Hello,

We make linear drives for farm, municipal and construction machines and sell them through dealers. Many of those machines still move a flap, hood or spout with a small hydraulic cylinder. We want an electric linear actuator to replace it: 24 V, 2,000 N push and pull, 250 mm stroke. We expect to sell 3,000 a year. It is a mid-priced product: cost matters, but returns from the field cost us more.

It hangs between two parallel half-inch pins, no more than 490 mm apart when retracted. The rod end meets a lug 11 mm thick, rounded to 13 mm about its pin. The rear end sits in a fork 25 mm wide, whose fingers are rounded to 10 mm about the pin. The brackets put no side load on the rod. Cross-section must stay within 85 mm wide and 165 mm high, and mass under 6 kg.

Under full load the stroke may take 30 s, at 10% duty. It works outdoors, in mud and under a hose (IP65), down to -30 °C. With the power off it must hold its load on a shaking machine, and one person must be able to move it with a hand tool. Running into a jam must not break it.

The machine's six-core cable, 7 mm thick, brings the supply (8 A at most) and two commands, and takes back a position signal. We need the position to the nearest millimetre. Dealers should be able to change the electronics and the rod seal with hand tools.

We have our own machining, assembly and test shop, and regular suppliers for castings, forgings, plastics, rubber, profiles, sheet metal, springs, gears, heat treatment, coatings and electronics.

Regards,
Product management

**Design reasoning**

## What the brief asks of the drive

The full load is 2,000 N both ways. A jam will load everything harder, so I aim to cap the force at 3,000 N and size the load path for that; the clutch doesn't yet keep to it on a slippery screw. 250 mm in 30 s means at least 8.3 mm/s.

Three things shape the layout: 490 mm between pins, a section of 85 x 165 mm, and holding without power. The brackets keep side load away, so the guides only have to steady the rod.

## Where the motor goes

A brushed motor of 54 x 110 mm gives 0.26 N m at 3,000 rpm.

| Choice | Alternative | Why it loses |
|---|---|---|
| Motor parallel above the screw | In line behind it | About 440 + 110 + 14 (brake) = 564 mm between pins; limit 490 |
| | Upright on a worm drive | About 38 below the axis + 15 for the worm + 110 + 14 = 177 mm high; limit 165 |
| Two spur stages, 18.4:1 | One stage over the same 62.6 mm | The wheel would be about 119 mm across; limit 85 |
| Trapezoidal screw | Ball screw | Dearer, and holding would rest on the brake alone |

The parallel layout measures 439.5 mm between pins and 75 x 148 mm in section.

## From motor to rod

The screw is Tr16x4. At an assumed 35% efficiency, 2,000 N needs 2,000 x 0.004 / (2π x 0.35) = 3.6 N m. The gears give 51/13 x 61/13 = 18.4. At 92% the motor must supply 3.6 / (18.4 x 0.92) = 0.21 N m, and it has 0.26. Speed is 3,000 / 18.4 / 60 x 4 = 10.9 mm/s.

Both pinions have 13 teeth. They are shifted by +0.3, above the 0.24 that avoids undercut, and the wheels by -0.3, so the centre distances stay at 25.6 and 37 mm.

The bronze nut has 22 mm of thread, or 5.5 turns. Flank pressure is 2,000 / (π x 14 x 2 x 5.5) = 4.1 MPa. The screw's 11.5 mm core, pushed over about 255 mm, buckles at roughly 27 kN.

## Jams, holding and moving by hand

The output wheel has no key. A disc spring squeezes its web between two greased bronze linings, and it slips at 5.6 N m, about 3,000 N at the rod with the screw at 35%. With 1,450 N on two faces at 20 mm radius, that takes a friction coefficient of 0.1. Each clutch is therefore set on a torque stand.

The thread's lead angle is 5.2°. It locks itself only while its friction coefficient stays above about 0.09, and vibration can defeat that. A spring-applied brake of 0.14 N m on the motor's tail holds 0.14 x 18.4 = 2.6 N m at the screw. Even 3,000 N on a frictionless thread would give only 1.9 N m.

For hand drive, a 3 mm key reaches a socket in the layshaft through a plugged hole in the gear cover. It takes about 1.5 N m against full load and brake. It is slow: 0.85 mm a turn.

## Two force paths

- **Push:** rod, nut, screw collar, front inner ring, clutch hub, shim, rear bearing, gear cover, rear eye. The housing carries no thrust.
- **Pull:** the lock nut draws the rings forward against the front bearing in the housing, and the six M4 cover screws carry the force back to the eye. The screws lie off the rod's axis, so the lowest two take most: about 860 N each at 3,000 N.

The two 7201 angular contact bearings sit either side of the output wheel. A picked shim leaves them 0 to 0.1 mm of end play. Two dowels align their seats across the joint.

## Keeping the rod straight and level

An acetal slider, trapped between rod and nut, has two fins that run in tracks of the guide tube. At clutch slip each fin carries 5,600 / (2 x 21.35) = 131 N. A guide ring on the nut and an acetal bush in the nose steady the ram.

Fully out, these guides span about 70 mm. Their play of 0.1 and 0.2 mm lets the clevis move 0.7 mm each way. With only 0.1 mm the bush would seize in the cold: by -30 °C its play shrinks by about 0.14 mm.

Both pins must lie parallel. Flats clock the rear eye in its cover. The clevis tightens on a ring picked by thickness, from 0.6 to 1.35 mm. That range covers half a turn of the 1.5 mm thread, which is enough for a cross hole.

## Pieces, materials and processes

At 3,000 a year, dies and moulds pay for the shapes that would otherwise need much milling. The round parts stay turned.

| Piece | Material | Process |
|---|---|---|
| Housing, gear cover, motor lid, nose cap | aluminium A380 | die-cast, joint faces and seats machined, powder-coated |
| Guide tube | aluminium 6063-T6 | extruded, sawn, bored, broached, anodised |
| Push rod | stainless 304 | tube, turned and ground |
| Clevis, rear eye | stainless 303 | turned, milled |
| Clevis ring | stainless 304 | laser-cut, ground to grades |
| Lead screw | steel C45 | turned, threaded, milled, journal ground |
| Drive nut | phosphor bronze | turned, threaded, milled |
| Slider | acetal | injection-moulded |
| Guide bush | acetal | turned |
| Layshaft, wheels, motor pinion | 16MnCr5 | turned, hobbed, case-hardened, ground |
| Clutch hub | 42CrMo4 | turned, milled, broached |
| Clutch plate; nut | C45 | laser-cut; sawn from hexagon bar and tapped |
| Clutch linings | phosphor bronze | laser-cut |
| Lid and gear gaskets; tube gaskets | NBR | moulded; die-cut |
| Control board, switch strip | FR4 | etched, populated |

The castings need draft. The long motor room leans by 0.55° inside and 0.5° outside, so its side walls grow from 2.5 mm at the mouth to about 5 mm at the bulkhead. Motor, brake, bearings, wiper, gland, disc spring, connectors and fasteners are bought.

## Keeping water out and letting air in

Moulded beads seal lid and gear cover, and flat gaskets seal both tube ends. Metal lands or groove depths set their squeeze at a nominal 25%. The rod displaces about 180 cm³ a stroke. A sealed case would suck water past the wiper, so a membrane in the gear cover lets it breathe.

## Wires and switches

The machine's cable enters an M16 gland in the lid and ends in a plug on the control board, on the motor's tail. A strip in the tube wall carries two limit switches, pressed by the slider's cam. Its four-wire lead passes through a window into the motor room. No wire moves in use.

The limit switches open about 0.7 mm beyond each end of the stroke. Set 1.6 mm nearer the middle, they would leave only 248.2 mm. The cam's level land is 1 mm long, since with 3 mm the outer switch would stand 0.6 mm into the guide bush. Play of strip and slider can bring an opening 0.3 mm earlier or 0.8 mm later. That leaves 0.4 mm to the stroke's end and 0.5 mm to the hard stop, for the switches' own scatter and the run-on.

A four-pole magnet on the motor shaft gives 8 counts a turn, or 4 / 18.4 / 8 = 0.027 mm each.

## Building it and opening it again

1. Front bearings and dowels go into the housing; motor, brake and board slide in from the front.
2. The ram and switch strip go into the tube, and the tube is screwed on from inside the gear room.
3. The nose follows, then the clevis at 60 N m. The rod is clamped for this, since the slider's fins would break at an estimated 11 N m.
4. Layshaft, clutch, shim and rear bearings go in from behind; then cover and lid close.

Four lid screws expose the board and its plugs. The clevis is no thicker than the rod, so nose cap and wiper come off over it.

## Check against the brief

| Target | Verdict |
|---|---|
| 2,000 N both ways | Met by calculation: about 2,350 N after seal drag; to be tested cold |
| 250 mm stroke | Not shown yet: the limit switches open about 0.7 mm beyond each end, or 0.4 mm with play against them, which gives 250 + 2 x 0.4 = 250.8 mm less the switches' own scatter, to be worked out from their data sheet; the hard stops lie 2 mm beyond the stroke; run-on to be tested |
| Stroke within 30 s | Met: 23 s |
| 490 mm between pins | Met: 439.5 mm |
| 85 x 165 mm section | Met: 75 x 148 mm |
| Under 6 kg | Estimated 5.2 kg; to be weighed |
| Pins, lug and fork | Met: 13 mm holes for 12.7 mm pins; 11.5 mm slot for the 11 mm lug, 14 mm deep behind the pin for its 13 mm rounding; 24 mm eye in the 25 mm fork, with 11.5 mm from pin to cover for the fingers' 10 mm |
| 7 mm six-core cable | Met: the gland takes 4 to 8 mm |
| 8 A at most | Estimated 6.7 A; to be tested |
| 10% duty | To be tested; about 9 W of mean heat, (110 - 22) x 0.1 |
| IP65, -30 °C | To be tested |
| Holds without power | Met by calculation: 2.6 N m against 1.9 |
| Moved by hand | Met, slowly: about 290 turns for a full stroke |
| Survives a jam | Missed: the clutch slips at about 3,000 N, but at 4,000 N with the screw at 45%, and the load path is sized for 3,000 N; to be recalculated and tested |
| Position to 1 mm | Count is 0.027 mm; total play to be tested. Missed after a slip, or a move by hand with the power off, until the count is zeroed |
| Dealer service | Met for control board and wiper; missed for the limit switches, whose plug lies behind the output wheel |
| Mid price | Not costed; to be worked out from suppliers' prices before release |
| Few returns from the field | Not shown: the wear of nut, brushes and wiper needs a life calculation and an endurance test |

The weak spots follow from my own choices, and they stay open. Only about a fifth of the electrical power reaches the rod. The clutch setting depends on its grease, and the force it lets through on the screw's friction: at 45% efficiency, 5.6 N m would give about 4,000 N. After a slip the position count is wrong until the machine zeroes it at the inner limit. The slider's fins have a margin of only about two over the clutch, and that is an estimate: their strength under shock and in the cold must be calculated and tested before release.

## A harder jam and a buried plug

- **Jam:** the load path must be recalculated, and tested, for 4,000 N.
- **Dealer service:** the limit switches' plug must move to where it can be reached with only the gear cover off. Room for it beside the wheels, and a way to draw the strip out, have to be worked out.
- **Position, a question to the buyer:** can the machine run the actuator to its inner limit after each jam or move by hand?

The model below still lacks the first two, and they hold up its release.

design.py (build123d, millimetres) builds the pieces and their assembly, and ends with product, the parts list, where each made piece names the folder of its shop programs. Its other words: bodies: what moves as one, the first standing still; joins: how the copies of a body hold; joints: a tree, each at 0 in the pose drawn; flexible: thin and springy; stops: copies that meet at the end of a range; couples: gears, screws, belts and cables; followers: pushed along until they touch; cables: drawn only; order: each copy with the way it comes from, and how far; show: about six seconds of the product at work; stands: false if it is held, hung or bolted down; mounted: what a wall, door or bench holds; carries: the load of its use; yearly: how many are made in a year; spec: the ratings, loads, sizes and flows of such a product; aside: pushed off its place meanwhile; drives: what moves each axis; tools: tool points with their payload; tolerances: datums, sizes and fits that matter, by piece. Part 1 of 2:

FILE: design.py
"""Electric linear actuator: 24 V, 2000 N, 250 mm stroke, motor parallel to a Tr16x4 screw."""
import math
from functools import cache

from build123d import *


# Every piece is built with its axis along z, x across the actuator and y up from the rod's axis.
# Names that start with X_ are stations along the product, from the tip of the clevis.

STROKE, OVERRUN = 250, 2
LEAD_IN = 0.5
GASKET, GASKET_SHEET = 1.5, 2  # tube gaskets as squeezed, and as cut: 17 to 32% on sheet that is 0.2 off
LAND_R, LAND_GAP = 4, 0.1  # lands at the tube's screws clamp metal to metal and set that squeeze
GROOVE_W, GROOVE_DEPTH, BEAD_W, BEAD_H = 1.5, 1.5, 1, 2  # moulded gaskets of lid and cover, squeezed 0.5 in milled grooves
GROOVE_OUT = 1  # from the edge of the room to the middle of its groove
STOCK = 0.5  # on cast faces that are machined
FINE = 1.5  # pitch of the rod, eye and gland threads
RELIEF_DEPTH, RELIEF_W = 1.15, 3
PITCH = {3: 0.5, 4: 0.7, 5: 0.8}
CLEAR = {3: 3.2, 4: 4.3, 5: 5.5}

# Gears: module, teeth, shift
PINION, LAY_WHEEL = (0.8, 13, 0.3), (0.8, 51, -0.3)
LAY_PINION, OUT_WHEEL = (1, 13, 0.3), (1, 61, -0.3)
BACKLASH, PRESSURE_ANGLE = 0.06, 20
LAY_UP = LAY_PINION[0] * (LAY_PINION[1] + OUT_WHEEL[1]) / 2
MOTOR_UP = LAY_UP + PINION[0] * (PINION[1] + LAY_WHEEL[1]) / 2

# Rod and eyes; the cross holes take half-inch clevis pins
ROD_D, ROD_BORE, ROD_L = 30, 24, 278
ROD_THREAD, ROD_THREAD_L, ROD_CORE_L = 26, 32, 36  # M26x1.5
CLEVIS_L, CLEVIS_STUB, CLEVIS_EDGE, CLEVIS_PILOT = 30, 30, 1.5, 0.5
# The clevis is tightened to 60 N m (11 kN) on a ring, picked from grades of 0.6 to 1.35 so that its hole then lies level
CLEVIS_RING = (ROD_THREAD + 0.2, ROD_D - 0.2, 1)
SLOT_W, SLOT_DEPTH, EYE_HOLE, EYE_SINK, CLEVIS_HOLE_AT = 11.5, 27, 13, 15, 13
EYE_D, EYE_L, EYE_HOLE_AT, EYE_EDGE = 24, 23, 11.5, 1.5
# Two flats on its pilot clock the rear eye; an M12x1.5 nut inside the cover clamps it with 25 N m (10 kN)
EYE_THREAD, EYE_STUB, EYE_PILOT_D, EYE_PILOT_L, EYE_FLATS, EYE_PLAY = 12, 19, 16, 8.5, 13, 0.06
EYE_NUT, EYE_WASHER = (EYE_THREAD, 18, 6), (13, 24, 2.5)
EYE_CORD, EYE_SEAL_D, EYE_SEAL_DEPTH, EYE_NECK = 1.5, 18.3, 2.1, 1.9  # O-ring 16 x 1.5 on the pilot's round neck

# Guide tube
TUBE_L, TUBE_HALF, TUBE_CORNER, TUBE_BELLY = 284.5, 24.5, 7, 27
TUBE_FLANK = [(25.5, 4.3), (27.5, 6.3), (27.5, 11), (TUBE_HALF, 15.5)]  # sensor groove and its rib
TUBE_SCREWS = [(sx * 18.5, sy * 18.5) for sx in (1, -1) for sy in (1, -1)]
TUBE_BORE, PORT_R, PORT_TAP = 48, 6, 18
RAIL_W, RAIL_BORE, RAIL_STOCK, RAIL_LEAD = 6, 32.1, 0.25, 1  # four rails for slider and guide ring, broached to size
TRACK_W, TRACK_RIB, TRACK_TIP, TRACK_FLOOR = 4.8, 2.4, 20.2, 23
STRIP_W, STRIP_T, STRIP_OUT, STRIP_LIP, STRIP_PLAY = 18, 1, 22.8, 1.6, 0.15  # the switch strip lies in the far wall
STRIP_TAIL_W = 13  # its tail carries a socket into the gear room
SPIGOT_D, SPIGOT_DEPTH, SPIGOT_L = 40, 8.1, 3.5  # bored into the rails at both ends

# Nose cap, wiper and guide bush
CAP_BASE, CAP_RAISED, NOSE_D, NOSE_L = 4.5, 5, 41, 3
CAP_POCKETS, CAP_POCKET_D = [(sx * 22, sy * 8.5) for sx in (1, -1) for sy in (1, -1)], 5
WIPER_D, WIPER_SEAT, WIPER_L, WIPER_LIP = 38, 5, 8, 1  # wiper 30 x 38 x 5/8, in a groove behind a retaining lip
BUSH_D, BUSH_SEAT, BUSH_PILOT, BUSH_BORE = 36, 6.5, 9.5, 30.2  # the acetal runs free on the rod down to -40 C

# Housing, measured at the die's parting
HALF_W, BOX_TOP, BOX_LOW, BOX_CORNER = 37.5, 109.5, 18, 20
CASE_LOW, CASE_CORNER, CASE_BELLY, SHOULDER, CROWN_R = -34, 15, 38.5, 59, 32.5
CROWN_ROOT, CROWN_TAPER = 35, 6  # the crown swells toward the motor box
PAD_INSET, PAD_TOP, PAD_ROUND, FRONT_ROUND, SADDLE_GAP = 3.5, 36, 1, 3, 0.2
WALL, LONG_DRAFT, DRAFT, CORE_DRAFT, BOSS_DRAFT = 2.5, 0.5, 1.5, 0.55, 3
CASE_DRAFT, ROOM_DRAFT = 1, 1.1
FLOOR_UP, FLOOR_ARCH, GUTTER_UP, GUTTER_FROM, CEILING = 29, 31.5, 26.7, 22, 25.6
RIM, ROOM_CORNER = 2.5, 2.6  # width of the joint faces
# The upper lid screws sit well into the corners, so that their long bosses stay thin enough to cast
LID_SCREWS = [(s * x, y) for x, y in ((28, 100), (30.5, 22.3)) for s in (1, -1)]
COVER_SCREWS = [(s * x, y) for x, y in ((24, 77), (33, 24), (30, -26.5)) for s in (1, -1)]
COVER_WAYS = (30, 150, 0, 180, -45, -135)  # outward from each cover screw
DOWELS, DOWEL_D, DOWEL_L, DOWEL_DEPTH = [(33, 51), (-33, 51)], 4, 12, 7
# The main bearings bear 0.03 of offset: the dowels' play in the cover, and the position zone of main seats and dowel holes
DOWEL_PLAY, SEAT_ZONE = 0.02, 0.02
BOSS_R, RIB_T = 4.4, 3  # the gaskets pass the screws on the inner side of these bosses
COVER_TAP, LID_TAP, CORE_OUT_D, CORE_OUT_L = 13, 10, 7, 26
CROWN_CORE_D, CROWN_CORE_L = 5.5, 17
TAIL_SLOT, TAIL_SLOT_OUT = (4.4, 14.5), 21.3  # way for the strip's tail and socket
LEAD_D, POST_AT, POST_D, POST_TAP = 1, (30.5, 10), 6.5, 7  # limit leads, and the post of their clip
CLIP_BORE, CLIP_T, CLIP_W, CLIP_REACH = 2.6, 0.8, 6.4, 6
WINDOW, WINDOW_AT, WINDOW_DEPTH = (11, 18), (18, 29), 16
AXIS_UP = CASE_BELLY

# Lid, gland and gear cover
LID_BASE, LID_RAISED, LID_NOTCH, LID_LIP, LIP_PLAY = 4, 3.5, 5.6, 2, 0.3
GLAND_AT, GLAND_THREAD, GLAND_AF, GLAND_BORE, GLAND_STUB = (13, 43), 16, 19, 8, 8
GLAND_BASE, GLAND_NUT, GLAND_NOSE, GLAND_TAPER = 4.5, 12.5, 4, 30
LID_SCOOP, LID_SCOOP_OFF = 9, 1.5  # round recesses of the upper screws
LID_WALL, LIP_W = 3, 1.5
COVER_BASE, COVER_RAISED, COVER_NOTCH, COVER_DEPTH = 13.5, 3, 7, 13
EYE_BOSS_D, EYE_BOSS_FOOT, NUT_ROOM_D, NUT_ROOM_L = 27, 35, 26.5, 28.5
# Hand drive: behind an M10x1 plug a 3 mm key turns the layshaft, with 1.5 N m against rated load and brake
HAND_HEX, HAND_DEPTH, HAND_DRILLED, HAND_THREAD, HAND_PITCH, HAND_SEAT_D, HAND_SEAT = 3, 4.5, 7, 10, 1, 15, 0.3
VENT_AT, VENT_D, VENT_T = (14, 58), 10.2, 0.3  # the rod draws in 180 cm3 of air a stroke

# Bearings: bore, outside, width, outside of the inner ring
MAIN, SMALL = (12, 32, 10, 18.4), (6, 13, 5, 8.2)
SEAT_WALL, THROAT_D, LAY_FLOAT = 3.5, 27, 0.3
WELL_D = 33  # the nut's tail draws back into a well in front of the main bearing
SHIM = (12, 18, 0.5)  # DIN 988, behind the clutch hub; its thickness is picked to leave the main bearings 0 to 0.1 of end play

# Screw, nut and slider
SCREW_D, SCREW_LEAD, SCREW_ROOT, SCREW_BODY, SCREW_RELIEF, SCREW_COLLAR = 16, 4, 11.5, 277, 5, 3  # Tr16x4, DIN 103
NUT_ROOT = 16.5  # the nut's thread clears the screw's crests, DIN 103
NUT_STUB, NUT_SEAT, NUT_D, NUT_TAIL, NUT_CLEAR, NUT_THREAD_L = 20, 28, 31.5, 42, 17, 22
# At full stroke bush and guide ring span 69 mm, with 0.2 and 0.1 of play: 0.7 mm each way at the clevis
GUIDE_RING, RING_PLAY, RING_LAND, RING_GAP = (29, 32, 9.6), 0.2, 2.2, 1.5
SLIDER_D, SLIDER_L, LOBE_R, LOBE_W, FIN_W, FIN_TIP, FIN_TAIL, NOTCH_W, NOTCH_L = 31.8, 12, 18.5, 16, 4, 22.5, 8, 4.15, 10.5
CAM_R, CAM_W, CAM_LAND, RAMP_L, RAMP_H = 18, 5, 1, 3.5, 2
CAM_LEAD = 2.8  # at each end of the stroke a plunger stands so far short of the cam's level land
LOCK_THREAD, LOCK_PITCH, LOCK_L = 10, 1, 7
LOCK_NUT = (LOCK_THREAD, 16, 5)

# Slip clutch: a disc spring squeezes the output wheel's web between two greased bronze linings
# Its nut is set on a torque stand to 5.6 N m, which is 3000 N at the rod: about 1450 N on two faces at radius 20
HUB_END_D, HUB_END, HUB_THREAD, HUB_PITCH, HUB_SEAT, HUB_FLATS, HUB_FLANGE, HUB_FLANGE_T = 18, 2, 20, 1, 24, 20.4, 49, 3
RECESS_D, WEB_T, LINING, PLATE_T, PLATE_PLAY = 50, 4, (30, 49.6, 1), 2, 0.2
DISC_SPRING, DISC_FREE, DISC_FITTED = (20.4, 40, 1.5), 2.65, 2.25  # DIN 2093 B 40
CLUTCH_WASHER, CLUTCH_NUT = (20, 28, 1), (HUB_THREAD, 24, 6)

# Gear blanks and keys (DIN 6885: width, length, depth in the shaft)
OUT_W, LAY_W, LAY_PINION_W, LAY_SEAT, LAY_COLLAR = 12, 8, 14, 10, 8
LAY_FRONT, LAY_REAR = 3, 2
PINION_W, PINION_HUB_D, PINION_HUB, PINION_PIN, PINION_PIN_L = 10, 8.8, 7, 2, 8
MAIN_KEY, LAY_KEY = (4, 20, 2.5), (3, 6, 1.8)

# Motor and electrics
MOTOR_D, MOTOR_L, MOTOR_SHAFT, MOTOR_TAIL, PILOT_D, PILOT_L, MOTOR_PCD = 54, 110, 6, 19, 22, 3, 40
ARMATURE_D, ARMATURE_L = 35, 70
FILTER_R, FILTER_W, FILTER_H, FILTER_WAY, FILTER_ARC = 21.5, 8, 5, 45, 40  # the motor's chokes and capacitors, potted on its tail between two spacers
BRAKE_D, BRAKE_L, BRAKE_PCD, BRAKE_HUB, BRAKE_DISC, SHAFT_FLAT = 32, 14, 26, (9, 6), (21, 2), 0.5
MAGNET_D, MAGNET_T, SPACER_L, SPACER_AF, SPACER_THREAD = 18, 4, 20, 5.5, 6
BOARD_HALF, BOARD_LOW, BOARD_TOP, BOARD_CORNER, BOARD_CROWN, BOARD_T = 29.5, -28, 38, 8, 17, 1.6
# The switches open at 0.5. The cam presses them 0.1 at the ends of the stroke and 1.2 at the hard stops; play of strip and slider can take off 0.45 or add 0.15
SWITCH, PLUNGER_D, PLUNGER_IN, PLUNGER_OUT, PLUNGER_TRIP, PLUNGER_PRESSED, PLUNGER_TRAVEL = (8.6, 4.8, 3), 2, 0.6, 2.3, 0.5, 0.1, 2
# Connectors: middle on the board, length, width, height of the socket, height of the plug above it
SUPPLY = ((3, 31.5), 25.6, 9.7, 9.4, 7)
POWER = ((-16, 21), 9.8, 9.7, 9.4, 7)
LIMITS = ((-14, -20), 9.9, 4.5, 6, 2)
BRAKE = ((-21, -10), 5.9, 4.5, 6, 2)
STRIP = ((0, 0), 9.8, 2, 6, 3)  # lies on its side, with its mouth at the strip's end
POWER_PITCH, LIMITS_PITCH, STRIP_PITCH = 3.96, 2, 1.5
# JST VH shrouded headers: a peg beside pin 1 lets each go into the board one way only
HEADER_PINS, PIN_W, PIN_L, PIN_HOLE = {SUPPLY: 6, POWER: 2}, 1.14, 3.7, 1.7
PEG_AT, PEG_D, PEG_L, PEG_HOLE = (-1.5, 3.4), 1.3, 2.5, 1.45

# Stations
X_CAP, X_CASE, X_PARTING, X_SEAM, X_MOUTH, X_EYE = 47.5, 344.5, 371, 403, 215, 441
X_TUBE = X_CAP + GASKET
X_PAD = X_TUBE + TUBE_L + GASKET
X_SPIGOT = X_PAD - SPIGOT_L
X_LID_FACE = X_MOUTH - LID_BASE - LID_RAISED
X_ROD = CLEVIS_L + CLEVIS_RING[2]
X_SLIDER = X_ROD + ROD_L
X_STOP = X_SLIDER + SLIDER_L + NUT_TAIL + OVERRUN
X_RING = X_STOP - OVERRUN - RING_LAND - GUIDE_RING[2] - RING_PLAY / 2
X_WALL = X_PAD + 5
X_MAIN = X_STOP + SCREW_COLLAR
X_SCREW = X_STOP - SCREW_RELIEF - SCREW_BODY
X_HUB = X_MAIN + MAIN[2]
X_REAR = X_SEAM + 1
X_KEY = (X_HUB + X_REAR) / 2
X_OUT = X_REAR - LAY_REAR - (LAY_PINION_W + OUT_W) / 2
X_FLANGE = X_REAR - HUB_END - HUB_FLANGE_T
X_WEB = X_FLANGE - LINING[2] - WEB_T
X_PLATE = X_WEB - LINING[2] - PLATE_T
X_DISC = X_PLATE - DISC_FITTED
X_LAY_WHEEL = X_REAR - LAY_REAR - LAY_PINION_W - LAY_W
X_LAY = X_LAY_WHEEL - LAY_FRONT - SMALL[2]
X_PINION = X_LAY_WHEEL - (PINION_W - LAY_W) / 2 - PINION_HUB
X_MOTOR = X_PARTING - 4
X_TAIL = X_MOTOR - MOTOR_L
X_BOARD = X_TAIL - SPACER_L
X_PARTS = X_BOARD - BOARD_T
X_STRIP, STRIP_L, X_STRIP_END = X_TUBE + 0.1, TUBE_L - 0.2, X_PARTING
X_SWITCHES = (X_SLIDER - STROKE + (SLIDER_L - CAM_LAND) / 2 - CAM_LEAD, X_SLIDER + (SLIDER_L + CAM_LAND) / 2 + CAM_LEAD)
X_EYE_WASHER = X_SEAM + NUT_ROOM_L - EYE_WASHER[2]


def polar(r, angle):
    return r * math.cos(math.radians(angle)), r * math.sin(math.radians(angle))


def slope(length, angle):
    return length * math.tan(math.radians(angle))


def tip_d(gear):
    module, teeth, shift = gear
    return module * (teeth + 2 + 2 * shift)


def keyway_top(bore, key):
    return bore / 2 + key[0] - key[2] + 0.25


BOARD_HOLES = [polar(MOTOR_PCD / 2, a) for a in range(0, 360, 90)]
MOTOR_SCREWS = [(x, y + MOTOR_UP) for x, y in BOARD_HOLES[:3]]  # the three that a key reaches with the gears in place
BRAKE_SCREWS = [polar(BRAKE_PCD / 2, a) for a in range(90, 360, 120)]
LID_SCOOPS = [(x + math.copysign(LID_SCOOP_OFF, x), y + LID_SCOOP_OFF) for x, y in LID_SCREWS[:2]]
MOUTH_INSET = slope(X_PARTING - X_MOUTH, LONG_DRAFT) + RIM
COVER_H = COVER_BASE + COVER_RAISED
CAP_H = CAP_BASE + CAP_RAISED + NOSE_L
COVER_SEATS = [((0, 0), MAIN[1], X_REAR + MAIN[2] - X_SEAM), ((0, LAY_UP), SMALL[1], X_REAR + SMALL[2] + LAY_FLOAT - X_SEAM)]
HOUSING_SEATS = [((0, 0), MAIN[1], X_HUB, MAIN[2]), ((0, LAY_UP), SMALL[1], X_LAY + SMALL[2], SMALL[2]),
                 ((0, MOTOR_UP), PILOT_D, X_PARTING, X_PARTING - X_MOTOR + 1)]

# Turned pieces, from the front: diameter, length, chamfer in front, chamfer behind
CLEVIS_STEPS = [(ROD_D, CLEVIS_L, CLEVIS_EDGE, 0.3), (ROD_THREAD, CLEVIS_PILOT, 0, 0), (ROD_THREAD - 2 * RELIEF_DEPTH, RELIEF_W, 0, 0),
                (ROD_THREAD, CLEVIS_STUB - CLEVIS_PILOT - RELIEF_W, 0, 1)]
EYE_STEPS = [(EYE_THREAD, EYE_STUB - EYE_PILOT_L - RELIEF_W, 1, 0), (EYE_THREAD - 2 * RELIEF_DEPTH, RELIEF_W, 0, 0),
             (EYE_PILOT_D - EYE_PLAY, EYE_PILOT_L, LEAD_IN, 0), (EYE_D, EYE_L, 0.3, EYE_EDGE)]
BUSH_STEPS = [(BUSH_D - 0.03, BUSH_SEAT, LEAD_IN, 0), (SPIGOT_D - 0.03, BUSH_PILOT, 0.2, LEAD_IN)]
ROD_STEPS = [(ROD_D, ROD_L, 0.4, 0.3)]
NUT_STEPS = [(ROD_THREAD, NUT_STUB - RELIEF_W, 1, 0), (ROD_THREAD - 2 * RELIEF_DEPTH, RELIEF_W, 0, 0), (NUT_SEAT, SLIDER_L, 0.3, 0),
             (NUT_D, NUT_TAIL - GUIDE_RING[2] - RING_PLAY - RING_LAND, 0.3, 0), (GUIDE_RING[0], GUIDE_RING[2] + RING_PLAY, 0, 0),
             (NUT_D, RING_LAND, 0, LEAD_IN)]
NUT_L = NUT_STUB + SLIDER_L + NUT_TAIL
NUT_CLEAR_L = NUT_L - NUT_THREAD_L
SCREW_STEPS = [(SCREW_D, SCREW_BODY, 2.5, 0), (SCREW_ROOT - 0.2, SCREW_RELIEF, 0, 0), (SCREW_D, SCREW_COLLAR, 0, 0.2),
               (MAIN[0], X_REAR + MAIN[2] - 2 - X_MAIN, 0, LEAD_IN), (LOCK_THREAD - 1.6, 2, 0, 0), (LOCK_THREAD, LOCK_L, 0, 0.7)]
HUB_STEPS = [(HUB_END_D, HUB_END, 0.3, 0), (HUB_THREAD, X_PLATE - X_HUB - HUB_END, 0.7, 0), (HUB_SEAT - 0.04, X_FLANGE - X_PLATE, 0.3, 0),
             (HUB_FLANGE, HUB_FLANGE_T, 0.3, LEAD_IN), (HUB_END_D, HUB_END - SHIM[2], 0, 0.3)]
HUB_FLATS_TO = X_WEB - X_HUB - LINING[2] / 4
OUT_STEPS = [(tip_d(OUT_WHEEL), OUT_W, LEAD_IN, LEAD_IN)]
RECESSES = (X_WEB - X_OUT, X_OUT + OUT_W - X_WEB - WEB_T)
LAY_WHEEL_STEPS = [(tip_d(LAY_WHEEL), LAY_W, LEAD_IN, LEAD_IN)]
LAYSHAFT_STEPS = [(SMALL[0], SMALL[2], LEAD_IN, 0), (LAY_COLLAR, LAY_FRONT - LEAD_IN, 0.3, 0), (LAY_SEAT + 0.02, LAY_W + LEAD_IN, LEAD_IN, 0),
                  (tip_d(LAY_PINION), LAY_PINION_W, LEAD_IN, LEAD_IN), (LAY_COLLAR, LAY_REAR, 0, 0.3), (SMALL[0], SMALL[2], 0, LEAD_IN)]
PINION_STEPS = [(PINION_HUB_D, PINION_HUB, 0.3, 0), (tip_d(PINION), PINION_W, LEAD_IN, LEAD_IN)]


# ---------------------------------------------------------------- sketches and cutters

def contour(steps):
    """The corners (radius, z) of a stepped, chamfered round piece."""
    points, z = [], 0
    for d, length, front, rear in steps:
        r = d / 2
        points += [(r - front, z), (r, z + front)] if front else [(r, z)]
        z += length
        points += [(r, z - rear), (r - rear, z)] if rear else [(r, z)]
    return points


def half_section(points):
    with BuildSketch(Plane.XZ) as s:
        Polygon(*points, align=None)
    return s.sketch


def turned(steps, bore=0, mouth=0.3):
    """Half section of a turned piece, with a chamfered bore through it."""
    outside = contour(steps)
    end, r = outside[-1][1], bore / 2
    inside = [(r + mouth, end), (r, end - mouth), (r, mouth), (r + mouth, 0)] if bore else [(0, end), (0, 0)]
    return half_section(outside + inside)


def seat(d, depth, mouth=LEAD_IN):
    """A flat-bottomed bore down from z = 0, with its lead-in."""
    r = d / 2
    with BuildPart() as p:
        revolve(half_section([(0, -depth), (r, -depth), (r, -mouth), (r + mouth, 0), (0, 0)]), Axis.Z)
    return p.part


def blind_hole(d, depth, drill, drilled):
    """A tapped or reamed hole down from z = 0: countersink, full size, drilled run-out and point."""
    r, core = d / 2, drill / 2
    with BuildPart() as p:
        revolve(half_section([(0, -drilled - slope(core, 31)), (core, -drilled), (core, -depth), (r, -depth), (r, -0.3), (r + 0.3, 0), (0, 0)]), Axis.Z)
    return p.part


def tapped(d, depth):
    return blind_hole(d, depth, d - PITCH[d], depth + 3 * PITCH[d])


def level(sketch, z=0, inset=0):
    """The sketch at height z, drawn in all round by inset; its arcs stay true arcs."""
    with BuildSketch(Plane.XY.offset(z)) as s:
        add(sketch)
        if inset:
            edges = [e for e in offset(amount=-inset).wire().order_edges() if e.length > 0.01]
            with BuildLine():
                for edge, after in zip(edges, edges[1:] + edges[:1]):
                    if edge.geom_type == GeomType.LINE:
                        Line(edge @ 0, after @ 0)
                    else:
                        ThreePointArc(edge @ 0, edge @ 0.5, after @ 0)
            make_face(mode=Mode.REPLACE)
    return s.sketch


def drafted(sketch, length, angle):
    """The sketch extruded up or down by length, its sides leaning in by the draft angle."""
    with BuildPart() as p:
        extrude(sketch, length, dir=(0, 0, 1))
        neutral = Plane((0, 0, sketch.vertices()[0].Z), z_dir=(0, 0, math.copysign(1, length)))
        draft(p.faces().sort_by(Axis.Z)[1:-1], neutral, angle)
    return p.part


def disc(d, z, at=(0, 0)):
    with BuildSketch(Plane.XY.offset(z)) as s:
        with Locations(at):
            Circle(d / 2)
    return s.sketch


def pad(size, z, at=(0, 0), r=1.5):
    with BuildSketch(Plane.XY.offset(z)) as s:
        with Locations(at):
            RectangleRounded(*size, r)
    return s.sketch


def corners(sketch):
    """The vertices at which an outline has a kink."""
    found = []
    for v in sketch.vertices():
        ways = [e.tangent_at(t) for e in sketch.edges() for t in (0, 1) if (e.position_at(t) - Vector(v)).length < 1e-4]
        if abs(ways[0].dot(ways[1])) < 0.999:
            found.append(v)
    return found


def both_sides(right):
    return right + [(-x, y) for x, y in reversed(right)]


@cache
def tube_outline():
    with BuildSketch() as s:
        upper = TUBE_FLANK + [(TUBE_HALF, TUBE_HALF)]
        Polygon(*both_sides([(x, -y) for x, y in reversed(upper)] + upper), align=None)
        fillet([v for v in s.vertices() if abs(v.Y) > TUBE_HALF - 1], TUBE_CORNER)
        with BuildSketch():
            Circle(TUBE_BELLY)
            Rectangle(TUBE_BELLY, 3 * TUBE_BELLY, mode=Mode.INTERSECT)
        fillet(corners(s.sketch_local), 2)
    return s.sketch


@cache
def tube_section():
    """The tube as it is extruded."""
    with BuildSketch() as room:
        Circle(TUBE_BORE / 2)
        with Locations((-TRACK_FLOOR, 0)):
            Rectangle(TRACK_FLOOR + STRIP_OUT - STRIP_T - STRIP_LIP, 2 * TRACK_FLOOR, align=(Align.MIN, Align.CENTER), mode=Mode.INTERSECT)
        with Locations(*TUBE_SCREWS):
            Circle(PORT_R, mode=Mode.SUBTRACT)
        with PolarLocations(RAIL_BORE / 2 + 3, 4, 45):
            Rectangle(RAIL_W + 2, RAIL_W, mode=Mode.SUBTRACT)
        Circle(RAIL_BORE / 2 - RAIL_STOCK)
        with GridLocations(TRACK_W + TRACK_RIB, TRACK_TIP + TUBE_BELLY, 2, 2):  # tracks for the slider's fins
            Rectangle(TRACK_RIB, TUBE_BELLY - TRACK_TIP, mode=Mode.SUBTRACT)
        with Locations((STRIP_OUT - STRIP_T, 0)):  # slot for the switch strip
            Rectangle(STRIP_T + 2 * STRIP_PLAY, STRIP_W + 2 * STRIP_PLAY, align=(Align.MIN, Align.CENTER))
            Rectangle(2 * STRIP_LIP, STRIP_W - 2 * STRIP_LIP, align=(Align.MAX, Align.CENTER))
        fillet(corners(room.sketch_local), 0.4)
    with BuildSketch() as s:
        add(tube_outline())
        add(room.sketch, mode=Mode.SUBTRACT)
        with Locations(*TUBE_SCREWS):
            Circle((5 - PITCH[5]) / 2, mode=Mode.SUBTRACT)
    return s.sketch


@cache
def box_outline():
    """The motor box, which straddles the tube."""
    with BuildSketch() as s:
        with Locations((0, BOX_LOW)):
            Rectangle(2 * HALF_W, BOX_TOP - BOX_LOW, align=(Align.CENTER, Align.MIN))
        fillet(s.vertices().group_by(Axis.Y)[-1], BOX_CORNER)
        RectangleRounded(2 * (TUBE_HALF + SADDLE_GAP), 2 * (TUBE_HALF + SADDLE_GAP), 4, mode=Mode.SUBTRACT)
        Circle(TUBE_BELLY + SADDLE_GAP, mode=Mode.SUBTRACT)
        fillet(corners(s.sketch_local), 2.2)
    return s.sketch


@cache
def lid_outline():
    return level(box_outline(), inset=slope(X_PARTING - X_MOUTH, LONG_DRAFT))


@cache
def mouth_outline():
    """The motor room where the lid closes it."""
    with BuildSketch() as s:
        side = HALF_W - MOUTH_INSET
        Polygon(*both_sides([(GUTTER_FROM, FLOOR_UP), (GUTTER_FROM + 4, GUTTER_UP), (side, GUTTER_UP), (side, BOX_TOP - MOUTH_INSET)]), align=None)
        fillet(s.vertices().group_by(Axis.Y)[-1], BOX_CORNER - MOUTH_INSET)
        Circle(FLOOR_ARCH, mode=Mode.SUBTRACT)
        with Locations(*LID_SCREWS[:2]):
            Circle(BOSS_R, mode=Mode.SUBTRACT)
        fillet(corners(s.sketch_local), ROOM_CORNER)
    return s.sketch


@cache
def case_outline(crown=True):
    """The gear case: round about the motor, bellied under the output wheel."""
    with BuildSketch() as s:
        upper = [(HALF_W, SHOULDER), (CROWN_R - 4, SHOULDER + 5)] if crown else [(HALF_W, PAD_TOP)]
        Polygon(*both_sides([(HALF_W, CASE_LOW)] + upper), align=None)
        fillet(s.vertices().group_by(Axis.Y)[0], CASE_CORNER)
        with BuildSketch():
            Circle(CASE_BELLY)
            Rectangle(2 * (HALF_W - CASE_CORNER), 2 * CASE_BELLY, align=(Align.CENTER, Align.MAX), mode=Mode.INTERSECT)
        if crown:
            with Locations((0, MOTOR_UP)):
                Circle(CROWN_R)
        fillet(corners(s.sketch_local), 2.5 if crown else 8)
    return s.sketch


@cache
def seam_outline():
    return level(case_outline(), inset=slope(X_SEAM - X_PARTING, CASE_DRAFT))


@cache
def gear_room_outline():
    inset = slope(X_SEAM - X_PARTING, CASE_DRAFT) + RIM
    with BuildSketch() as s:
        with Locations((0, CASE_LOW + inset)):
            Rectangle(2 * (HALF_W - inset), DOWELS[0][1] - CASE_LOW - inset, align=(Align.CENTER, Align.MIN))
        add(notches(COVER_SCREWS[4:], BOSS_R), mode=Mode.SUBTRACT)
        with Locations((0, DOWELS[0][1])):
            Rectangle(2 * (CROWN_R - inset), MOTOR_UP - DOWELS[0][1], align=(Align.CENTER, Align.MIN))
        with BuildSketch():
            Circle(CASE_BELLY - inset)
            Rectangle(2 * (HALF_W - CASE_CORNER), 2 * CASE_BELLY, align=(Align.CENTER, Align.MAX), mode=Mode.INTERSECT)
        with Locations((0, MOTOR_UP)):
            Circle(CROWN_R - inset)
        with Locations(*COVER_SCREWS[:4], *DOWELS):
            Circle(BOSS_R, mode=Mode.SUBTRACT)
        fillet(corners(s.sketch_local), ROOM_CORNER)
    return s.sketch


def notches(screws, r, middle=(0, 0)):
    """A rounded corner about each screw, open away from the middle."""
    with BuildSketch() as s:
        with Locations(*[(x + math.copysign(r, x - middle[0]), y + math.copysign(r, y - middle[1])) for x, y in screws]):
            RectangleRounded(4 * r, 4 * r, r)
    return s.sketch


def band(room, width):
    """A band along the middle of the gasket groove that runs round a room."""
    with BuildSketch() as s:
        add(level(room, inset=-GROOVE_OUT - width / 2))
        add(level(room, inset=-GROOVE_OUT + width / 2), mode=Mode.SUBTRACT)
    return s.sketch


def two_flats(d, across, z=0):
    """A round with two flats, which face along x."""
    with BuildSketch(Plane.XY.offset(z)) as s:
        Circle(d / 2)
        Rectangle(across, 2 * d, mode=Mode.INTERSECT)
    return s.sketch


def pin_hole(across, z):
    """An eye's cross hole, countersunk on both sides."""
    r, sink, half = EYE_HOLE / 2, EYE_SINK / 2, across / 2
    with BuildPart() as p:
        with BuildSketch(Plane.XY.offset(z)):
            Polygon(*both_sides([(half, 0), (half, sink), (half - sink + r, r)]), align=None)
        revolve(axis=Axis((0, 0, z), (1, 0, 0)))
    return p.part


def rims(part, z):
    """The outer edges of the screw recesses whose seats lie at height z."""
    seats = [f for f in part.faces().filter_by(Plane.XY) if abs(f.center().Z - z) < 1e-3]
    seat_edges = {e for f in seats for e in f.edges()}
    walls = [f for f in part.faces() if f.bounding_box().min.Z > z - 0.01 and f not in seats and seat_edges & set(f.edges())]
    edges = [e for f in walls for e in f.edges() if e not in seat_edges]
    return [e for e in edges if edges.count(e) == 1]


def teeth(gear, z=0):
    """Involute teeth with round roots; one tooth points along +x."""
    module, count, shift = gear
    alpha = math.radians(PRESSURE_ANGLE)
    pitch_r = module * count / 2
    base, tip, root = pitch_r * math.cos(alpha), tip_d(gear) / 2, pitch_r - module * (1.25 - shift)
    thick = module * (math.pi / 2 + 2 * shift * math.tan(alpha)) - BACKLASH
    start = max(base, root + 0.4 * module)

    def half_angle(r):
        a = math.acos(min(base / r, 1))
        return math.degrees(thick / (2 * pitch_r) + math.tan(alpha) - alpha - math.tan(a) + a)

    radii = [start + (tip - start) * k / 4 for k in range(5)]
    with BuildLine() as tooth:
        Spline(*[polar(r, -half_angle(r)) for r in radii])
        ThreePointArc(polar(tip, -half_angle(tip)), (tip + 0.05, 0), polar(tip, half_angle(tip)))
        Spline(*[polar(r, half_angle(r)) for r in reversed(radii)])
        ThreePointArc(polar(start, half_angle(start)), polar(root, 180 / count), polar(start, 360 / count - half_angle(start)))
    with BuildSketch(Plane.XY.offset(z)) as s:
        make_face([e.rotate(Axis.Z, 360 * k / count) for k in range(count) for e in tooth.edges()])
    return s.sketch


def tooth_gaps(gear, z=0):
    with BuildSketch(Plane.XY.offset(z)) as s:
        Circle(tip_d(gear) / 2 + 1)
        add(teeth(gear), mode=Mode.SUBTRACT)
    return s.sketch


def keyway(bore, key):
    with BuildSketch() as s:
        Rectangle(keyway_top(bore, key), key[0], align=(Align.MIN, Align.CENTER))
    return s.sketch


def keyseat(shaft, key, z):
    with BuildSketch(Plane.YZ.offset(shaft / 2 - key[2])) as s:
        with Locations((0, z)):
            SlotOverall(key[1], key[0], rotation=90)
    return s.sketch


def cross_hole(d, z):
    with BuildSketch(Plane.YZ) as s:
        with Locations((0, z)):
            Circle(d / 2)
    return s.sketch


def top_edges(part):
    return part.faces().sort_by(Axis.Z)[-1].edges()


def bottom_edges(part):
    return part.faces().sort_by(Axis.Z)[0].edges()


UP = (Align.CENTER, Align.CENTER, Align.MIN)
DOWN = (Align.CENTER, Align.CENTER, Align.MAX)
OUTWARD = (Align.MIN, Align.CENTER, Align.MIN)


# ---------------------------------------------------------------- die castings

def hz(x):
    """A station as a height in the housing, whose origin lies on the die's parting."""
    return x - X_PARTING


@cache
def gear_room():
    """The room for gears, clutch and limit lead, which the rear half of the die forms"""
    top, floor = hz(X_SEAM) + STOCK, hz(X_WALL)
    with BuildPart() as p:
        add(drafted(level(gear_room_outline(), top), floor - top, ROOM_DRAFT))
        fillet(bottom_edges(p), 1.2)
        with BuildPart(mode=Mode.SUBTRACT):  # bulkhead and the motor room's floor
            with BuildSketch(Plane.YZ):
                Polygon((CEILING + slope(floor, ROOM_DRAFT), floor), (BOX_TOP, floor), (BOX_TOP, 0), (CEILING, 0), align=None)
            extrude(amount=HALF_W, both=True)
        with BuildPart(mode=Mode.SUBTRACT):  # the wall steps in behind the tube's pad
            ledge = hz(X_CASE) + WALL
            extrude(disc(4 * HALF_W, ledge), floor - ledge)
            add(drafted(level(case_outline(crown=False), ledge, PAD_INSET + WALL), floor - ledge, 4), mode=Mode.SUBTRACT)
        boss_l = X_HUB - X_WALL
        with BuildSketch(Plane.XY.offset(floor)) as boss:  # main bearing boss and its rib
            Circle(MAIN[1] / 2 + SEAT_WALL + slope(boss_l, DRAFT))
            Rectangle(5, CASE_BELLY + 3, align=(Align.CENTER, Align.MAX))
            fillet(corners(boss.sketch_local), 1.5)
        extrude(amount=boss_l, taper=DRAFT, mode=Mode.SUBTRACT)
        with BuildSketch(Plane.XY.offset(hz(X_HUB)), mode=Mode.PRIVATE) as post:
            SlotCenterPoint((HALF_W, POST_AT[1]), POST_AT, POST_D)
        add(drafted(post.sketch, -boss_l, -ROOM_DRAFT), mode=Mode.SUBTRACT)
        extrude(disc(SMALL[1] + 2 * SEAT_WALL - 0.5, 0, (0, LAY_UP)), hz(X_LAY + SMALL[2]), taper=BOSS_DRAFT, mode=Mode.SUBTRACT)
        for at, d, x, depth in HOUSING_SEATS[:2]:
            extrude(disc(d - STOCK, hz(x), at), STOCK - depth, taper=BOSS_DRAFT)
        extrude(disc(SMALL[1] - 2.5, 0, (0, LAY_UP)), SMALL[2], taper=-BOSS_DRAFT)  # frees the bearing's inner ring
        extrude(pad(TAIL_SLOT, hz(X_SPIGOT), (TAIL_SLOT_OUT, 0), 1), X_HUB - X_SPIGOT, taper=-0.8)
        extrude(pad(WINDOW, 0, WINDOW_AT, 2.5), -WINDOW_DEPTH, taper=BOSS_DRAFT)
    return p.part


def corner_cores():
    """Blind pockets in the back of the motor box, where the lid's screw bosses would be too thick"""
    with BuildPart() as p:
        for at in LID_SCREWS[:2]:
            extrude(disc(CORE_OUT_D, 0, at), -CORE_OUT_L, taper=BOSS_DRAFT)
    return p.part


def crown_cores():
    """Blind pockets from the motor room into the roots of the crown's screw bosses"""
    with BuildPart() as p:
        for at in COVER_SCREWS[:2]:
            extrude(disc(CROWN_CORE_D, hz(X_MOTOR), at), CROWN_CORE_L, taper=BOSS_DRAFT)
    return p.part


@cache
def housing_casting():
    front = hz(X_MOUTH) - STOCK
    with BuildPart() as p:
        extrude(case_outline(crown=False), hz(X_CASE), taper=LONG_DRAFT)
        fillet(bottom_edges(p), FRONT_ROUND)
        extrude(level(case_outline(crown=False), hz(X_CASE), PAD_INSET), X_PAD - X_CASE, taper=DRAFT)
        fillet(bottom_edges(p), PAD_ROUND)
        extrude(disc(SPIGOT_D, hz(X_PAD)), -SPIGOT_L, taper=DRAFT)
        chamfer(bottom_edges(p), LEAD_IN)
        for at in TUBE_SCREWS:
            extrude(disc(2 * LAND_R, hz(X_PAD), at), -GASKET, taper=BOSS_DRAFT)
        extrude(box_outline(), front, taper=LONG_DRAFT)
        add(drafted(case_outline(), hz(X_SEAM) + STOCK, CASE_DRAFT))
        extrude(disc(2 * CROWN_ROOT, 0, (0, MOTOR_UP)), hz(X_SEAM), taper=CROWN_TAPER)
        with BuildPart(mode=Mode.SUBTRACT) as motor_room:
            add(drafted(level(mouth_outline(), front), hz(X_MOTOR) - front, CORE_DRAFT))
            fillet(top_edges(motor_room), 1)
        extrude(disc(PILOT_D - STOCK, hz(X_MOTOR), (0, MOTOR_UP)), -hz(X_MOTOR), taper=5, mode=Mode.SUBTRACT)
        throat_l = X_MAIN + STOCK - X_STOP
        extrude(disc(THROAT_D + 2 * slope(throat_l, BOSS_DRAFT), hz(X_STOP)), throat_l, taper=BOSS_DRAFT, mode=Mode.SUBTRACT)
        extrude(disc(WELL_D + 2 * slope(X_STOP - X_SPIGOT, DRAFT), hz(X_SPIGOT)), X_STOP - X_SPIGOT, taper=DRAFT, mode=Mode.SUBTRACT)
        add(gear_room(), mode=Mode.SUBTRACT)
        add(corner_cores(), mode=Mode.SUBTRACT)
        add(crown_cores(), mode=Mode.SUBTRACT)
    return p.part


def make_housing():
    with BuildPart() as p:
        add(housing_casting())
        split(bisect_by=Plane.XY.offset(hz(X_SEAM)), keep=Keep.BOTTOM)
        split(bisect_by=Plane.XY.offset(hz(X_MOUTH)), keep=Keep.TOP)
        for at, d, x, depth in HOUSING_SEATS:  # H7 seats for the 7201 and 686 bearings and the motor's pilot
            with Locations((*at, hz(x))):
                add(seat(d, depth), mode=Mode.SUBTRACT)
        with Locations(*[(*at, hz(X_SEAM)) for at in COVER_SCREWS]):
            add(tapped(4, COVER_TAP), mode=Mode.SUBTRACT)
        with Locations(*[(*at, hz(X_SEAM)) for at in DOWELS]):
            add(blind_hole(DOWEL_D - 0.02, DOWEL_DEPTH, DOWEL_D - 0.2, DOWEL_DEPTH + 1), mode=Mode.SUBTRACT)
        with Locations(*[Location((*at, hz(X_MOUTH)), (180, 0, 0)) for at in LID_SCREWS]):
            add(tapped(4, LID_TAP), mode=Mode.SUBTRACT)
        with Locations(*MOTOR_SCREWS):
            Cylinder(CLEAR[4] / 2, -hz(X_MOTOR), align=DOWN, mode=Mode.SUBTRACT)
        with Locations(*[(*at, hz(X_WALL)) for at in TUBE_SCREWS]):
            Cylinder(CLEAR[5] / 2, X_WALL - X_PAD + GASKET, align=DOWN, mode=Mode.SUBTRACT)
        with Locations((*POST_AT, hz(X_HUB))):
            add(tapped(3, POST_TAP), mode=Mode.SUBTRACT)
    return p.part


@cache
def cover_room():
    """The hollow of the gear cover between its bosses and ribs"""
    with BuildPart() as p:
        add(drafted(level(gear_room_outline(), -STOCK, 1), COVER_DEPTH + STOCK, BOSS_DRAFT))
        with BuildSketch(Plane.XY.offset(COVER_DEPTH)):  # the wall steps down under the screw recesses
            with Locations(*COVER_SCREWS):
                Circle(COVER_NOTCH + WALL)
        extrude(amount=-2.5, taper=10, mode=Mode.SUBTRACT)
        with BuildSketch(Plane.XY.offset(COVER_DEPTH)):
            with Locations((0, LAY_UP)):
                Rectangle(RIB_T, 2 * BOX_TOP)
            for x, y in COVER_SCREWS[2:]:
                with Locations(Rot(0, 0, math.degrees(math.atan2(y, x)))):
                    Rectangle(math.hypot(x, y), RIB_T, align=(Align.MIN, Align.CENTER))
        extrude(amount=-8, taper=BOSS_DRAFT, mode=Mode.SUBTRACT)
        for at, d, depth in COVER_SEATS:
            extrude(disc(d + 2 * SEAT_WALL + 1, COVER_DEPTH, at), -COVER_DEPTH - STOCK, taper=BOSS_DRAFT, mode=Mode.SUBTRACT)
            extrude(disc(d - STOCK, -STOCK, at), depth, taper=BOSS_DRAFT)
        fillet(p.edges().group_by(Axis.Z)[-1], 0.8)
        extrude(disc(HAND_THREAD - HAND_PITCH, 0, (0, LAY_UP)), COVER_H, taper=2)
        extrude(disc(NUT_ROOM_D + 2 * slope(NUT_ROOM_L, 2), 0), NUT_ROOM_L, taper=2)
        extrude(disc(EYE_FLATS - STOCK, NUT_ROOM_L), X_EYE - X_SEAM + STOCK - NUT_ROOM_L, taper=2)
    return p.part


@cache
def cover_casting():
    end = X_EYE - X_SEAM + STOCK
    with BuildSketch() as recesses:
        for (x, y), way in zip(COVER_SCREWS, COVER_WAYS):
            with Locations(Location((x, y), way)):
                SlotCenterPoint((COVER_NOTCH, 0), (0, 0), 2 * COVER_NOTCH)
    with BuildPart() as p:
        add(drafted(level(seam_outline(), -STOCK), COVER_H + STOCK, DRAFT))
        fillet(top_edges(p), 1.5)
        extrude(level(recesses.sketch, COVER_BASE), COVER_RAISED + 1, taper=-BOSS_DRAFT, mode=Mode.SUBTRACT)
        fillet(rims(p, COVER_BASE), 0.6)
        # boss of the rear eye
        revolve(half_section([(0, COVER_H), (EYE_BOSS_FOOT / 2 + 2, COVER_H), (EYE_BOSS_FOOT / 2, COVER_H + 2), (EYE_BOSS_FOOT / 2 - 0.5, NUT_ROOM_L + 2),
                              (EYE_BOSS_D / 2, end), (0, end)]), Axis.Z)
        add(cover_room(), mode=Mode.SUBTRACT)
    return p.part


def make_gear_cover():
    end = X_EYE - X_SEAM
    with BuildPart() as p:
        add(cover_casting())
        split(bisect_by=Plane.XY, keep=Keep.TOP)
        split(bisect_by=Plane.XY.offset(end), keep=Keep.BOTTOM)
        for at, d, depth in COVER_SEATS:  # H7 seats for the 7201 and 686 bearings
            with Locations(Location((*at, 0), (180, 0, 0))):
                add(seat(d, depth), mode=Mode.SUBTRACT)
        with Locations((0, 0, end)):
            add(seat(EYE_SEAL_D, EYE_SEAL_DEPTH, 0.3), mode=Mode.SUBTRACT)
        extrude(two_flats(EYE_PILOT_D, EYE_FLATS, NUT_ROOM_L), end, mode=Mode.SUBTRACT)
        extrude(band(gear_room_outline(), GROOVE_W), GROOVE_DEPTH, dir=(0, 0, 1), mode=Mode.SUBTRACT)
        with Locations((0, LAY_UP, COVER_H - HAND_SEAT)):
            Cylinder(HAND_SEAT_D / 2, HAND_SEAT, align=UP, mode=Mode.SUBTRACT)
            add(seat(HAND_THREAD, COVER_DEPTH, 0.3), mode=Mode.SUBTRACT)
        with Locations(*[Location((*at, 0), (180, 0, 0)) for at in DOWELS]):
            add(blind_hole(DOWEL_D + DOWEL_PLAY, DOWEL_DEPTH, DOWEL_D - 0.2, DOWEL_DEPTH + 1), mode=Mode.SUBTRACT)
        with Locations(*COVER_SCREWS, VENT_AT):
            Hole(CLEAR[4] / 2)
    return p.part


@cache
def lid_room():
    """The hollow behind the lid, with the gland's boss and cored hole"""
    face, inset = LID_BASE + LID_RAISED, MOUTH_INSET + LIP_PLAY + LIP_W
    with BuildSketch() as hollow:
        Polygon(*both_sides([(HALF_W - inset, FLOOR_UP + LIP_PLAY + LIP_W), (HALF_W - inset, BOX_TOP - inset)]), align=None)
        Circle(FLOOR_ARCH + LIP_PLAY + LIP_W, mode=Mode.SUBTRACT)
        with Locations(*LID_SCOOPS):
            Circle(LID_SCOOP + LID_WALL, mode=Mode.SUBTRACT)
        fillet(corners(hollow.sketch_local), 1.5)
    with BuildPart() as p:
        add(drafted(level(hollow.sketch, -LID_LIP), LID_LIP + face - LID_WALL, 4))
        fillet(top_edges(p), 0.5)
        extrude(disc(GLAND_THREAD + 9, face - LID_WALL, GLAND_AT), LID_WALL - face, taper=8, mode=Mode.SUBTRACT)
        extrude(disc(GLAND_THREAD - FINE - STOCK, 0, GLAND_AT), face, taper=4)
    return p.part


@cache
def lid_casting():
    face = LID_BASE + LID_RAISED
    scoops = [disc(2 * LID_SCOOP, LID_BASE, at) for at in LID_SCOOPS]
    feet = [level(notches([at], LID_NOTCH, (0, MOTOR_UP)), LID_BASE) for at in LID_SCREWS[2:]]
    with BuildPart() as p:
        add(drafted(level(lid_outline(), -STOCK), face + STOCK, DRAFT))
        for recess in scoops + feet:
            add(drafted(recess, face, -BOSS_DRAFT), mode=Mode.SUBTRACT)
        fillet([e for e in rims(p, LID_BASE) if e not in top_edges(p)], 1.2)
        fillet(top_edges(p), 1)
        add(drafted(level(mouth_outline(), -STOCK, LIP_PLAY), STOCK - LID_LIP, 8))  # lip that locates the lid
        add(lid_room(), mode=Mode.SUBTRACT)
    return p.part


def make_motor_lid():
    with BuildPart() as p:
        add(lid_casting())
        with BuildSketch():  # joint face
            add(level(lid_outline(), inset=-1))
            add(level(mouth_outline(), inset=LIP_PLAY), mode=Mode.SUBTRACT)
        extrude(amount=STOCK, dir=(0, 0, -1), mode=Mode.SUBTRACT)
        extrude(band(mouth_outline(), GROOVE_W), GROOVE_DEPTH, dir=(0, 0, 1), mode=Mode.SUBTRACT)
        with Locations((*GLAND_AT, LID_BASE + LID_RAISED)):  # M16x1.5 for the gland
            add(seat(GLAND_THREAD, LID_BASE + LID_RAISED, 0.3), mode=Mode.SUBTRACT)
        with Locations(*LID_SCREWS):
            Hole(CLEAR[4] / 2)
    return p.part


def cap_bore():
    """The cored bore, and blind pockets behind the side ribs"""
    with BuildPart() as p:
        extrude(disc(BUSH_D - STOCK, 0), CAP_H, taper=DRAFT)
        for at in CAP_POCKETS:
            extrude(disc(CAP_POCKET_D, 0, at), CAP_BASE + CAP_RAISED - RIB_T, taper=BOSS_DRAFT)
    return p.part


@cache
def cap_casting():
    face = CAP_BASE + CAP_RAISED
    with BuildPart() as p:
        extrude(tube_outline(), face, taper=DRAFT)
        fillet(top_edges(p), 1.5)
        extrude(level(notches(TUBE_SCREWS, 5.4), CAP_BASE), face, taper=-BOSS_DRAFT, mode=Mode.SUBTRACT)
        fillet(rims(p, CAP_BASE), 0.7)
        extrude(disc(NOSE_D, face - 2), NOSE_L + 2, taper=DRAFT)
        fillet(top_edges(p), 0.4)
        for at in TUBE_SCREWS:
            extrude(disc(2 * LAND_R, 0, at), -GASKET, taper=BOSS_DRAFT)
        add(cap_bore(), mode=Mode.SUBTRACT)
    return p.part


def make_nose_cap():
    with BuildPart() as p:
        add(cap_casting())
        with Locations(Rot(180, 0, 0)):  # H7 seat for the bush
            add(seat(BUSH_D, CAP_H, 0.3), mode=Mode.SUBTRACT)
        with Locations((0, 0, CAP_H)):
            add(seat(BUSH_D, WIPER_LIP, 0.2), mode=Mode.SUBTRACT)
        extrude(disc(WIPER_D, CAP_H - WIPER_LIP), -WIPER_SEAT, mode=Mode.SUBTRACT)
        with Locations(*TUBE_SCREWS):
            Hole(CLEAR[5] / 2)
    return p.part


# ---------------------------------------------------------------- tube and ram

def make_guide_tube():
    with BuildPart() as p:
        extrude(tube_section(), TUBE_L)
        with Locations(*[(*at, TUBE_L) for at in TUBE_SCREWS], *[Location((*at, 0), (180, 0, 0)) for at in TUBE_SCREWS]):
            add(seat(5, PORT_TAP, 0.3), mode=Mode.SUBTRACT)
        with Locations((0, 0, TUBE_L), Rot(180, 0, 0)):
            add(seat(SPIGOT_D, SPIGOT_DEPTH, 0.3), mode=Mode.SUBTRACT)
        with Locations((0, 0, TUBE_L - SPIGOT_DEPTH)):
            add(seat(RAIL_BORE, TUBE_L, RAIL_LEAD), mode=Mode.SUBTRACT)
    return p.part


def make_push_rod():
    with BuildPart() as p:
        revolve(turned(ROD_STEPS, ROD_BORE), Axis.Z)
        with Locations((0, 0, ROD_L), Rot(180, 0, 0)):
            Cylinder(ROD_THREAD / 2, ROD_THREAD_L, align=DOWN, mode=Mode.SUBTRACT)
            Cylinder((ROD_THREAD - FINE) / 2, ROD_CORE_L, align=DOWN, mode=Mode.SUBTRACT)
    return p.part


def make_clevis():
    with BuildPart() as p:
        revolve(turned(CLEVIS_STEPS), Axis.Z)
        Box(SLOT_W, 2 * ROD_D, SLOT_DEPTH, align=UP, mode=Mode.SUBTRACT)
        add(pin_hole(ROD_D, CLEVIS_HOLE_AT), mode=Mode.SUBTRACT)
    return p.part


def make_clevis_ring():
    return make_washer(*CLEVIS_RING)


def make_rear_eye():
    with BuildPart() as p:
        revolve(turned(EYE_STEPS), Axis.Z)
        with PolarLocations((EYE_FLATS - EYE_PLAY) / 2, 2):
            Box(EYE_D, EYE_D, EYE_STUB - EYE_NECK, align=OUTWARD, mode=Mode.SUBTRACT)
        add(pin_hole(EYE_D, EYE_STUB + EYE_L - EYE_HOLE_AT), mode=Mode.SUBTRACT)
    return p.part


def make_drive_nut():
    with BuildPart() as p:
        revolve(turned(NUT_STEPS, SCREW_D), Axis.Z)  # Tr16x4
        with Locations(Rot(180, 0, 0)):
            add(blind_hole(NUT_CLEAR, NUT_STUB, NUT_CLEAR, NUT_CLEAR_L), mode=Mode.SUBTRACT)
        with BuildSketch(Plane.YZ.offset(NUT_SEAT / 2)):  # notches for the tails of the slider's fins
            with Locations((0, NUT_STUB + SLIDER_L)):
                SlotOverall(2 * NOTCH_L, NOTCH_W, rotation=90)
        notch = extrude(amount=NUT_D - NUT_SEAT, mode=Mode.PRIVATE)
        with PolarLocations(0, 2):
            add(notch, mode=Mode.SUBTRACT)
    return p.part


def slider_bore():
    with BuildPart() as p:
        extrude(disc(NUT_SEAT + 0.15, 0), SLIDER_L - 0.1, taper=-CASE_DRAFT)
    return p.part


def make_slider():
    """Its fins keep the nut from turning, its lobes meet the bush, and either of its two cams works the limit switches"""
    middle, length, root = SLIDER_L / 2, SLIDER_L - 0.1, NUT_SEAT / 2 + 0.3
    with BuildSketch(Plane.XY.offset(middle)) as section:
        Circle(LOBE_R)
        Rectangle(LOBE_W, 2 * FIN_TIP, mode=Mode.INTERSECT)
        Circle(SLIDER_D / 2)
        Rectangle(2 * CAM_R, CAM_W)
        fillet(corners(section.sketch_local), 0.6)
    with BuildPart() as p:
        add(drafted(section.sketch, -middle, LONG_DRAFT))
        add(drafted(section.sketch, length - middle, LONG_DRAFT))
        with BuildSketch(Plane.XZ.shift_origin((0, 0, middle))):  # a ramp at each end of each cam
            Polygon((CAM_R, CAM_LAND / 2), (CAM_R, middle), (CAM_R - RAMP_H - 0.1, middle), (CAM_R - RAMP_H, CAM_LAND / 2 + RAMP_L), align=None)
            mirror(about=Plane.XZ)
            mirror(about=Plane.YZ)
        extrude(amount=CAM_W, both=True, mode=Mode.SUBTRACT)
        for side in (1, -1):
            fin = pad((FIN_W, FIN_TIP - root), middle, (0, side * (FIN_TIP + root) / 2), 0.4)
            extrude(fin, -middle, taper=LONG_DRAFT)
            extrude(fin, middle + FIN_TAIL, taper=LONG_DRAFT)
        add(slider_bore(), mode=Mode.SUBTRACT)
    return p.part


def make_guide_bush():
    """Shut in between nose cap and tube, it centres the cap, guides the rod and stops the slider"""
    with BuildPart() as p:
        revolve(turned(BUSH_STEPS, BUSH_BORE, LEAD_IN), Axis.Z)
    return p.part


# ---------------------------------------------------------------- drive

def make_lead_screw():
    """Tr16x4, in one piece with the journal that carries both bearings and the clutch."""
    with BuildPart() as p:
        revolve(turned(SCREW_STEPS), Axis.Z)
        extrude(keyseat(MAIN[0], MAIN_KEY, X_KEY - X_SCREW), MAIN[0], mode=Mode.SUBTRACT)
    return p.part

def make_clutch_hub():
    with BuildPart() as p:
        revolve(turned(HUB_STEPS, MAIN[0]), Axis.Z)
        extrude(keyway(MAIN[0], MAIN_KEY), X_REAR - X_HUB, mode=Mode.SUBTRACT)
        with PolarLocations(HUB_FLATS / 2, 2, 90):
            Box(HUB_SEAT, HUB_SEAT, HUB_FLATS_TO, align=OUTWARD, mode=Mode.SUBTRACT)
    return p.part


def make_clutch_plate():
    """It turns with the hub's flats, so that a slip can't work on spring and nut."""
    with BuildPart() as p:
        Cylinder(HUB_FLANGE / 2, PLATE_T, align=UP)
        extrude(two_flats(HUB_SEAT + PLATE_PLAY, HUB_FLATS + PLATE_PLAY), PLATE_T, mode=Mode.SUBTRACT)
    return p.part


def make_clutch_lining():
    return make_washer(*LINING)


def make_clutch_nut():
    bore, across, thick = CLUTCH_NUT
    with BuildPart() as p:
        with BuildSketch():
            RegularPolygon(across / 2, 6, major_radius=False)
        extrude(amount=thick)
        Hole(bore / 2)
    return p.part


def make_output_wheel():
    """It has no key: it drives through the linings of the slip clutch, which its recesses centre."""
    with BuildPart() as p:
        revolve(turned(OUT_STEPS, HUB_SEAT), Axis.Z)
        extrude(tooth_gaps(OUT_WHEEL), OUT_W, mode=Mode.SUBTRACT)
        for face, depth in zip((Rot(180, 0, 0), Pos(0, 0, OUT_W)), RECESSES):
            with Locations(face):
                add(seat(RECESS_D, depth), mode=Mode.SUBTRACT)
                with Locations((0, 0, -depth)):
                    add(seat(HUB_SEAT, 1, 0.3), mode=Mode.SUBTRACT)
    return p.part


def make_layshaft():
    wheel, end = X_LAY_WHEEL - X_LAY, X_REAR + SMALL[2] - X_LAY
    with BuildPart() as p:
        revolve(turned(LAYSHAFT_STEPS), Axis.Z)
        extrude(tooth_gaps(LAY_PINION, wheel + LAY_W), LAY_PINION_W, mode=Mode.SUBTRACT)
        extrude(keyseat(LAY_SEAT, LAY_KEY, wheel + LAY_W / 2), LAY_SEAT, mode=Mode.SUBTRACT)
        with Locations((0, 0, end)):
            add(blind_hole(HAND_HEX, HAND_DEPTH, HAND_HEX, HAND_DRILLED), mode=Mode.SUBTRACT)
        with BuildSketch(Plane.XY.offset(end)):
            RegularPolygon(HAND_HEX / 2 + 0.02, 6, major_radius=False)
        extrude(amount=-HAND_DEPTH, mode=Mode.SUBTRACT)
    return p.part


def make_lay_wheel():
    with BuildPart() as p:
        revolve(turned(LAY_WHEEL_STEPS, LAY_SEAT), Axis.Z)
        extrude(tooth_gaps(LAY_WHEEL), LAY_W, mode=Mode.SUBTRACT)
        extrude(keyway(LAY_SEAT, LAY_KEY), LAY_W, mode=Mode.SUBTRACT)
    return p.part


def make_motor_pinion():
    with BuildPart() as p:
        revolve(turned(PINION_STEPS, MOTOR_SHAFT), Axis.Z)
        extrude(tooth_gaps(PINION, PINION_HUB), PINION_W, mode=Mode.SUBTRACT)
        extrude(cross_hole(PINION_PIN, PINION_HUB / 2), PINION_HUB_D, both=True, mode=Mode.SUBTRACT)
    return p.part


# ---------------------------------------------------------------- gaskets and boards

def bead(room):
    """An endless gasket, moulded to the run of its groove."""
    with BuildPart() as p:
        extrude(band(room, BEAD_W), BEAD_H / 2, both=True)
        fillet(top_edges(p) + bottom_edges(p), 0.45)
    return p.part


def make_gear_gasket():
    return bead(gear_room_outline())


def make_lid_gasket():
    return bead(mouth_outline())


def make_tube_gasket():
    with BuildPart() as p:
        with BuildSketch():
            add(tube_outline())
            Circle(SPIGOT_D / 2 + 0.2, mode=Mode.SUBTRACT)
            RectangleRounded(TAIL_SLOT_OUT + TAIL_SLOT[0] / 2, TAIL_SLOT[1], 1, align=(Align.MIN, Align.CENTER), mode=Mode.SUBTRACT)
            with Locations(*TUBE_SCREWS):
                Circle(LAND_R + LAND_GAP, mode=Mode.SUBTRACT)
        extrude(amount=GASKET_SHEET)
    return p.part


def pins_and_peg(connector):
    """The places of a header's pins and of its peg, from the middle of the row."""
    count = HEADER_PINS[connector]
    pins = [((k - (count - 1) / 2) * POWER_PITCH, 0) for k in range(count)]
    return pins, (pins[0][0] + PEG_AT[0], PEG_AT[1])
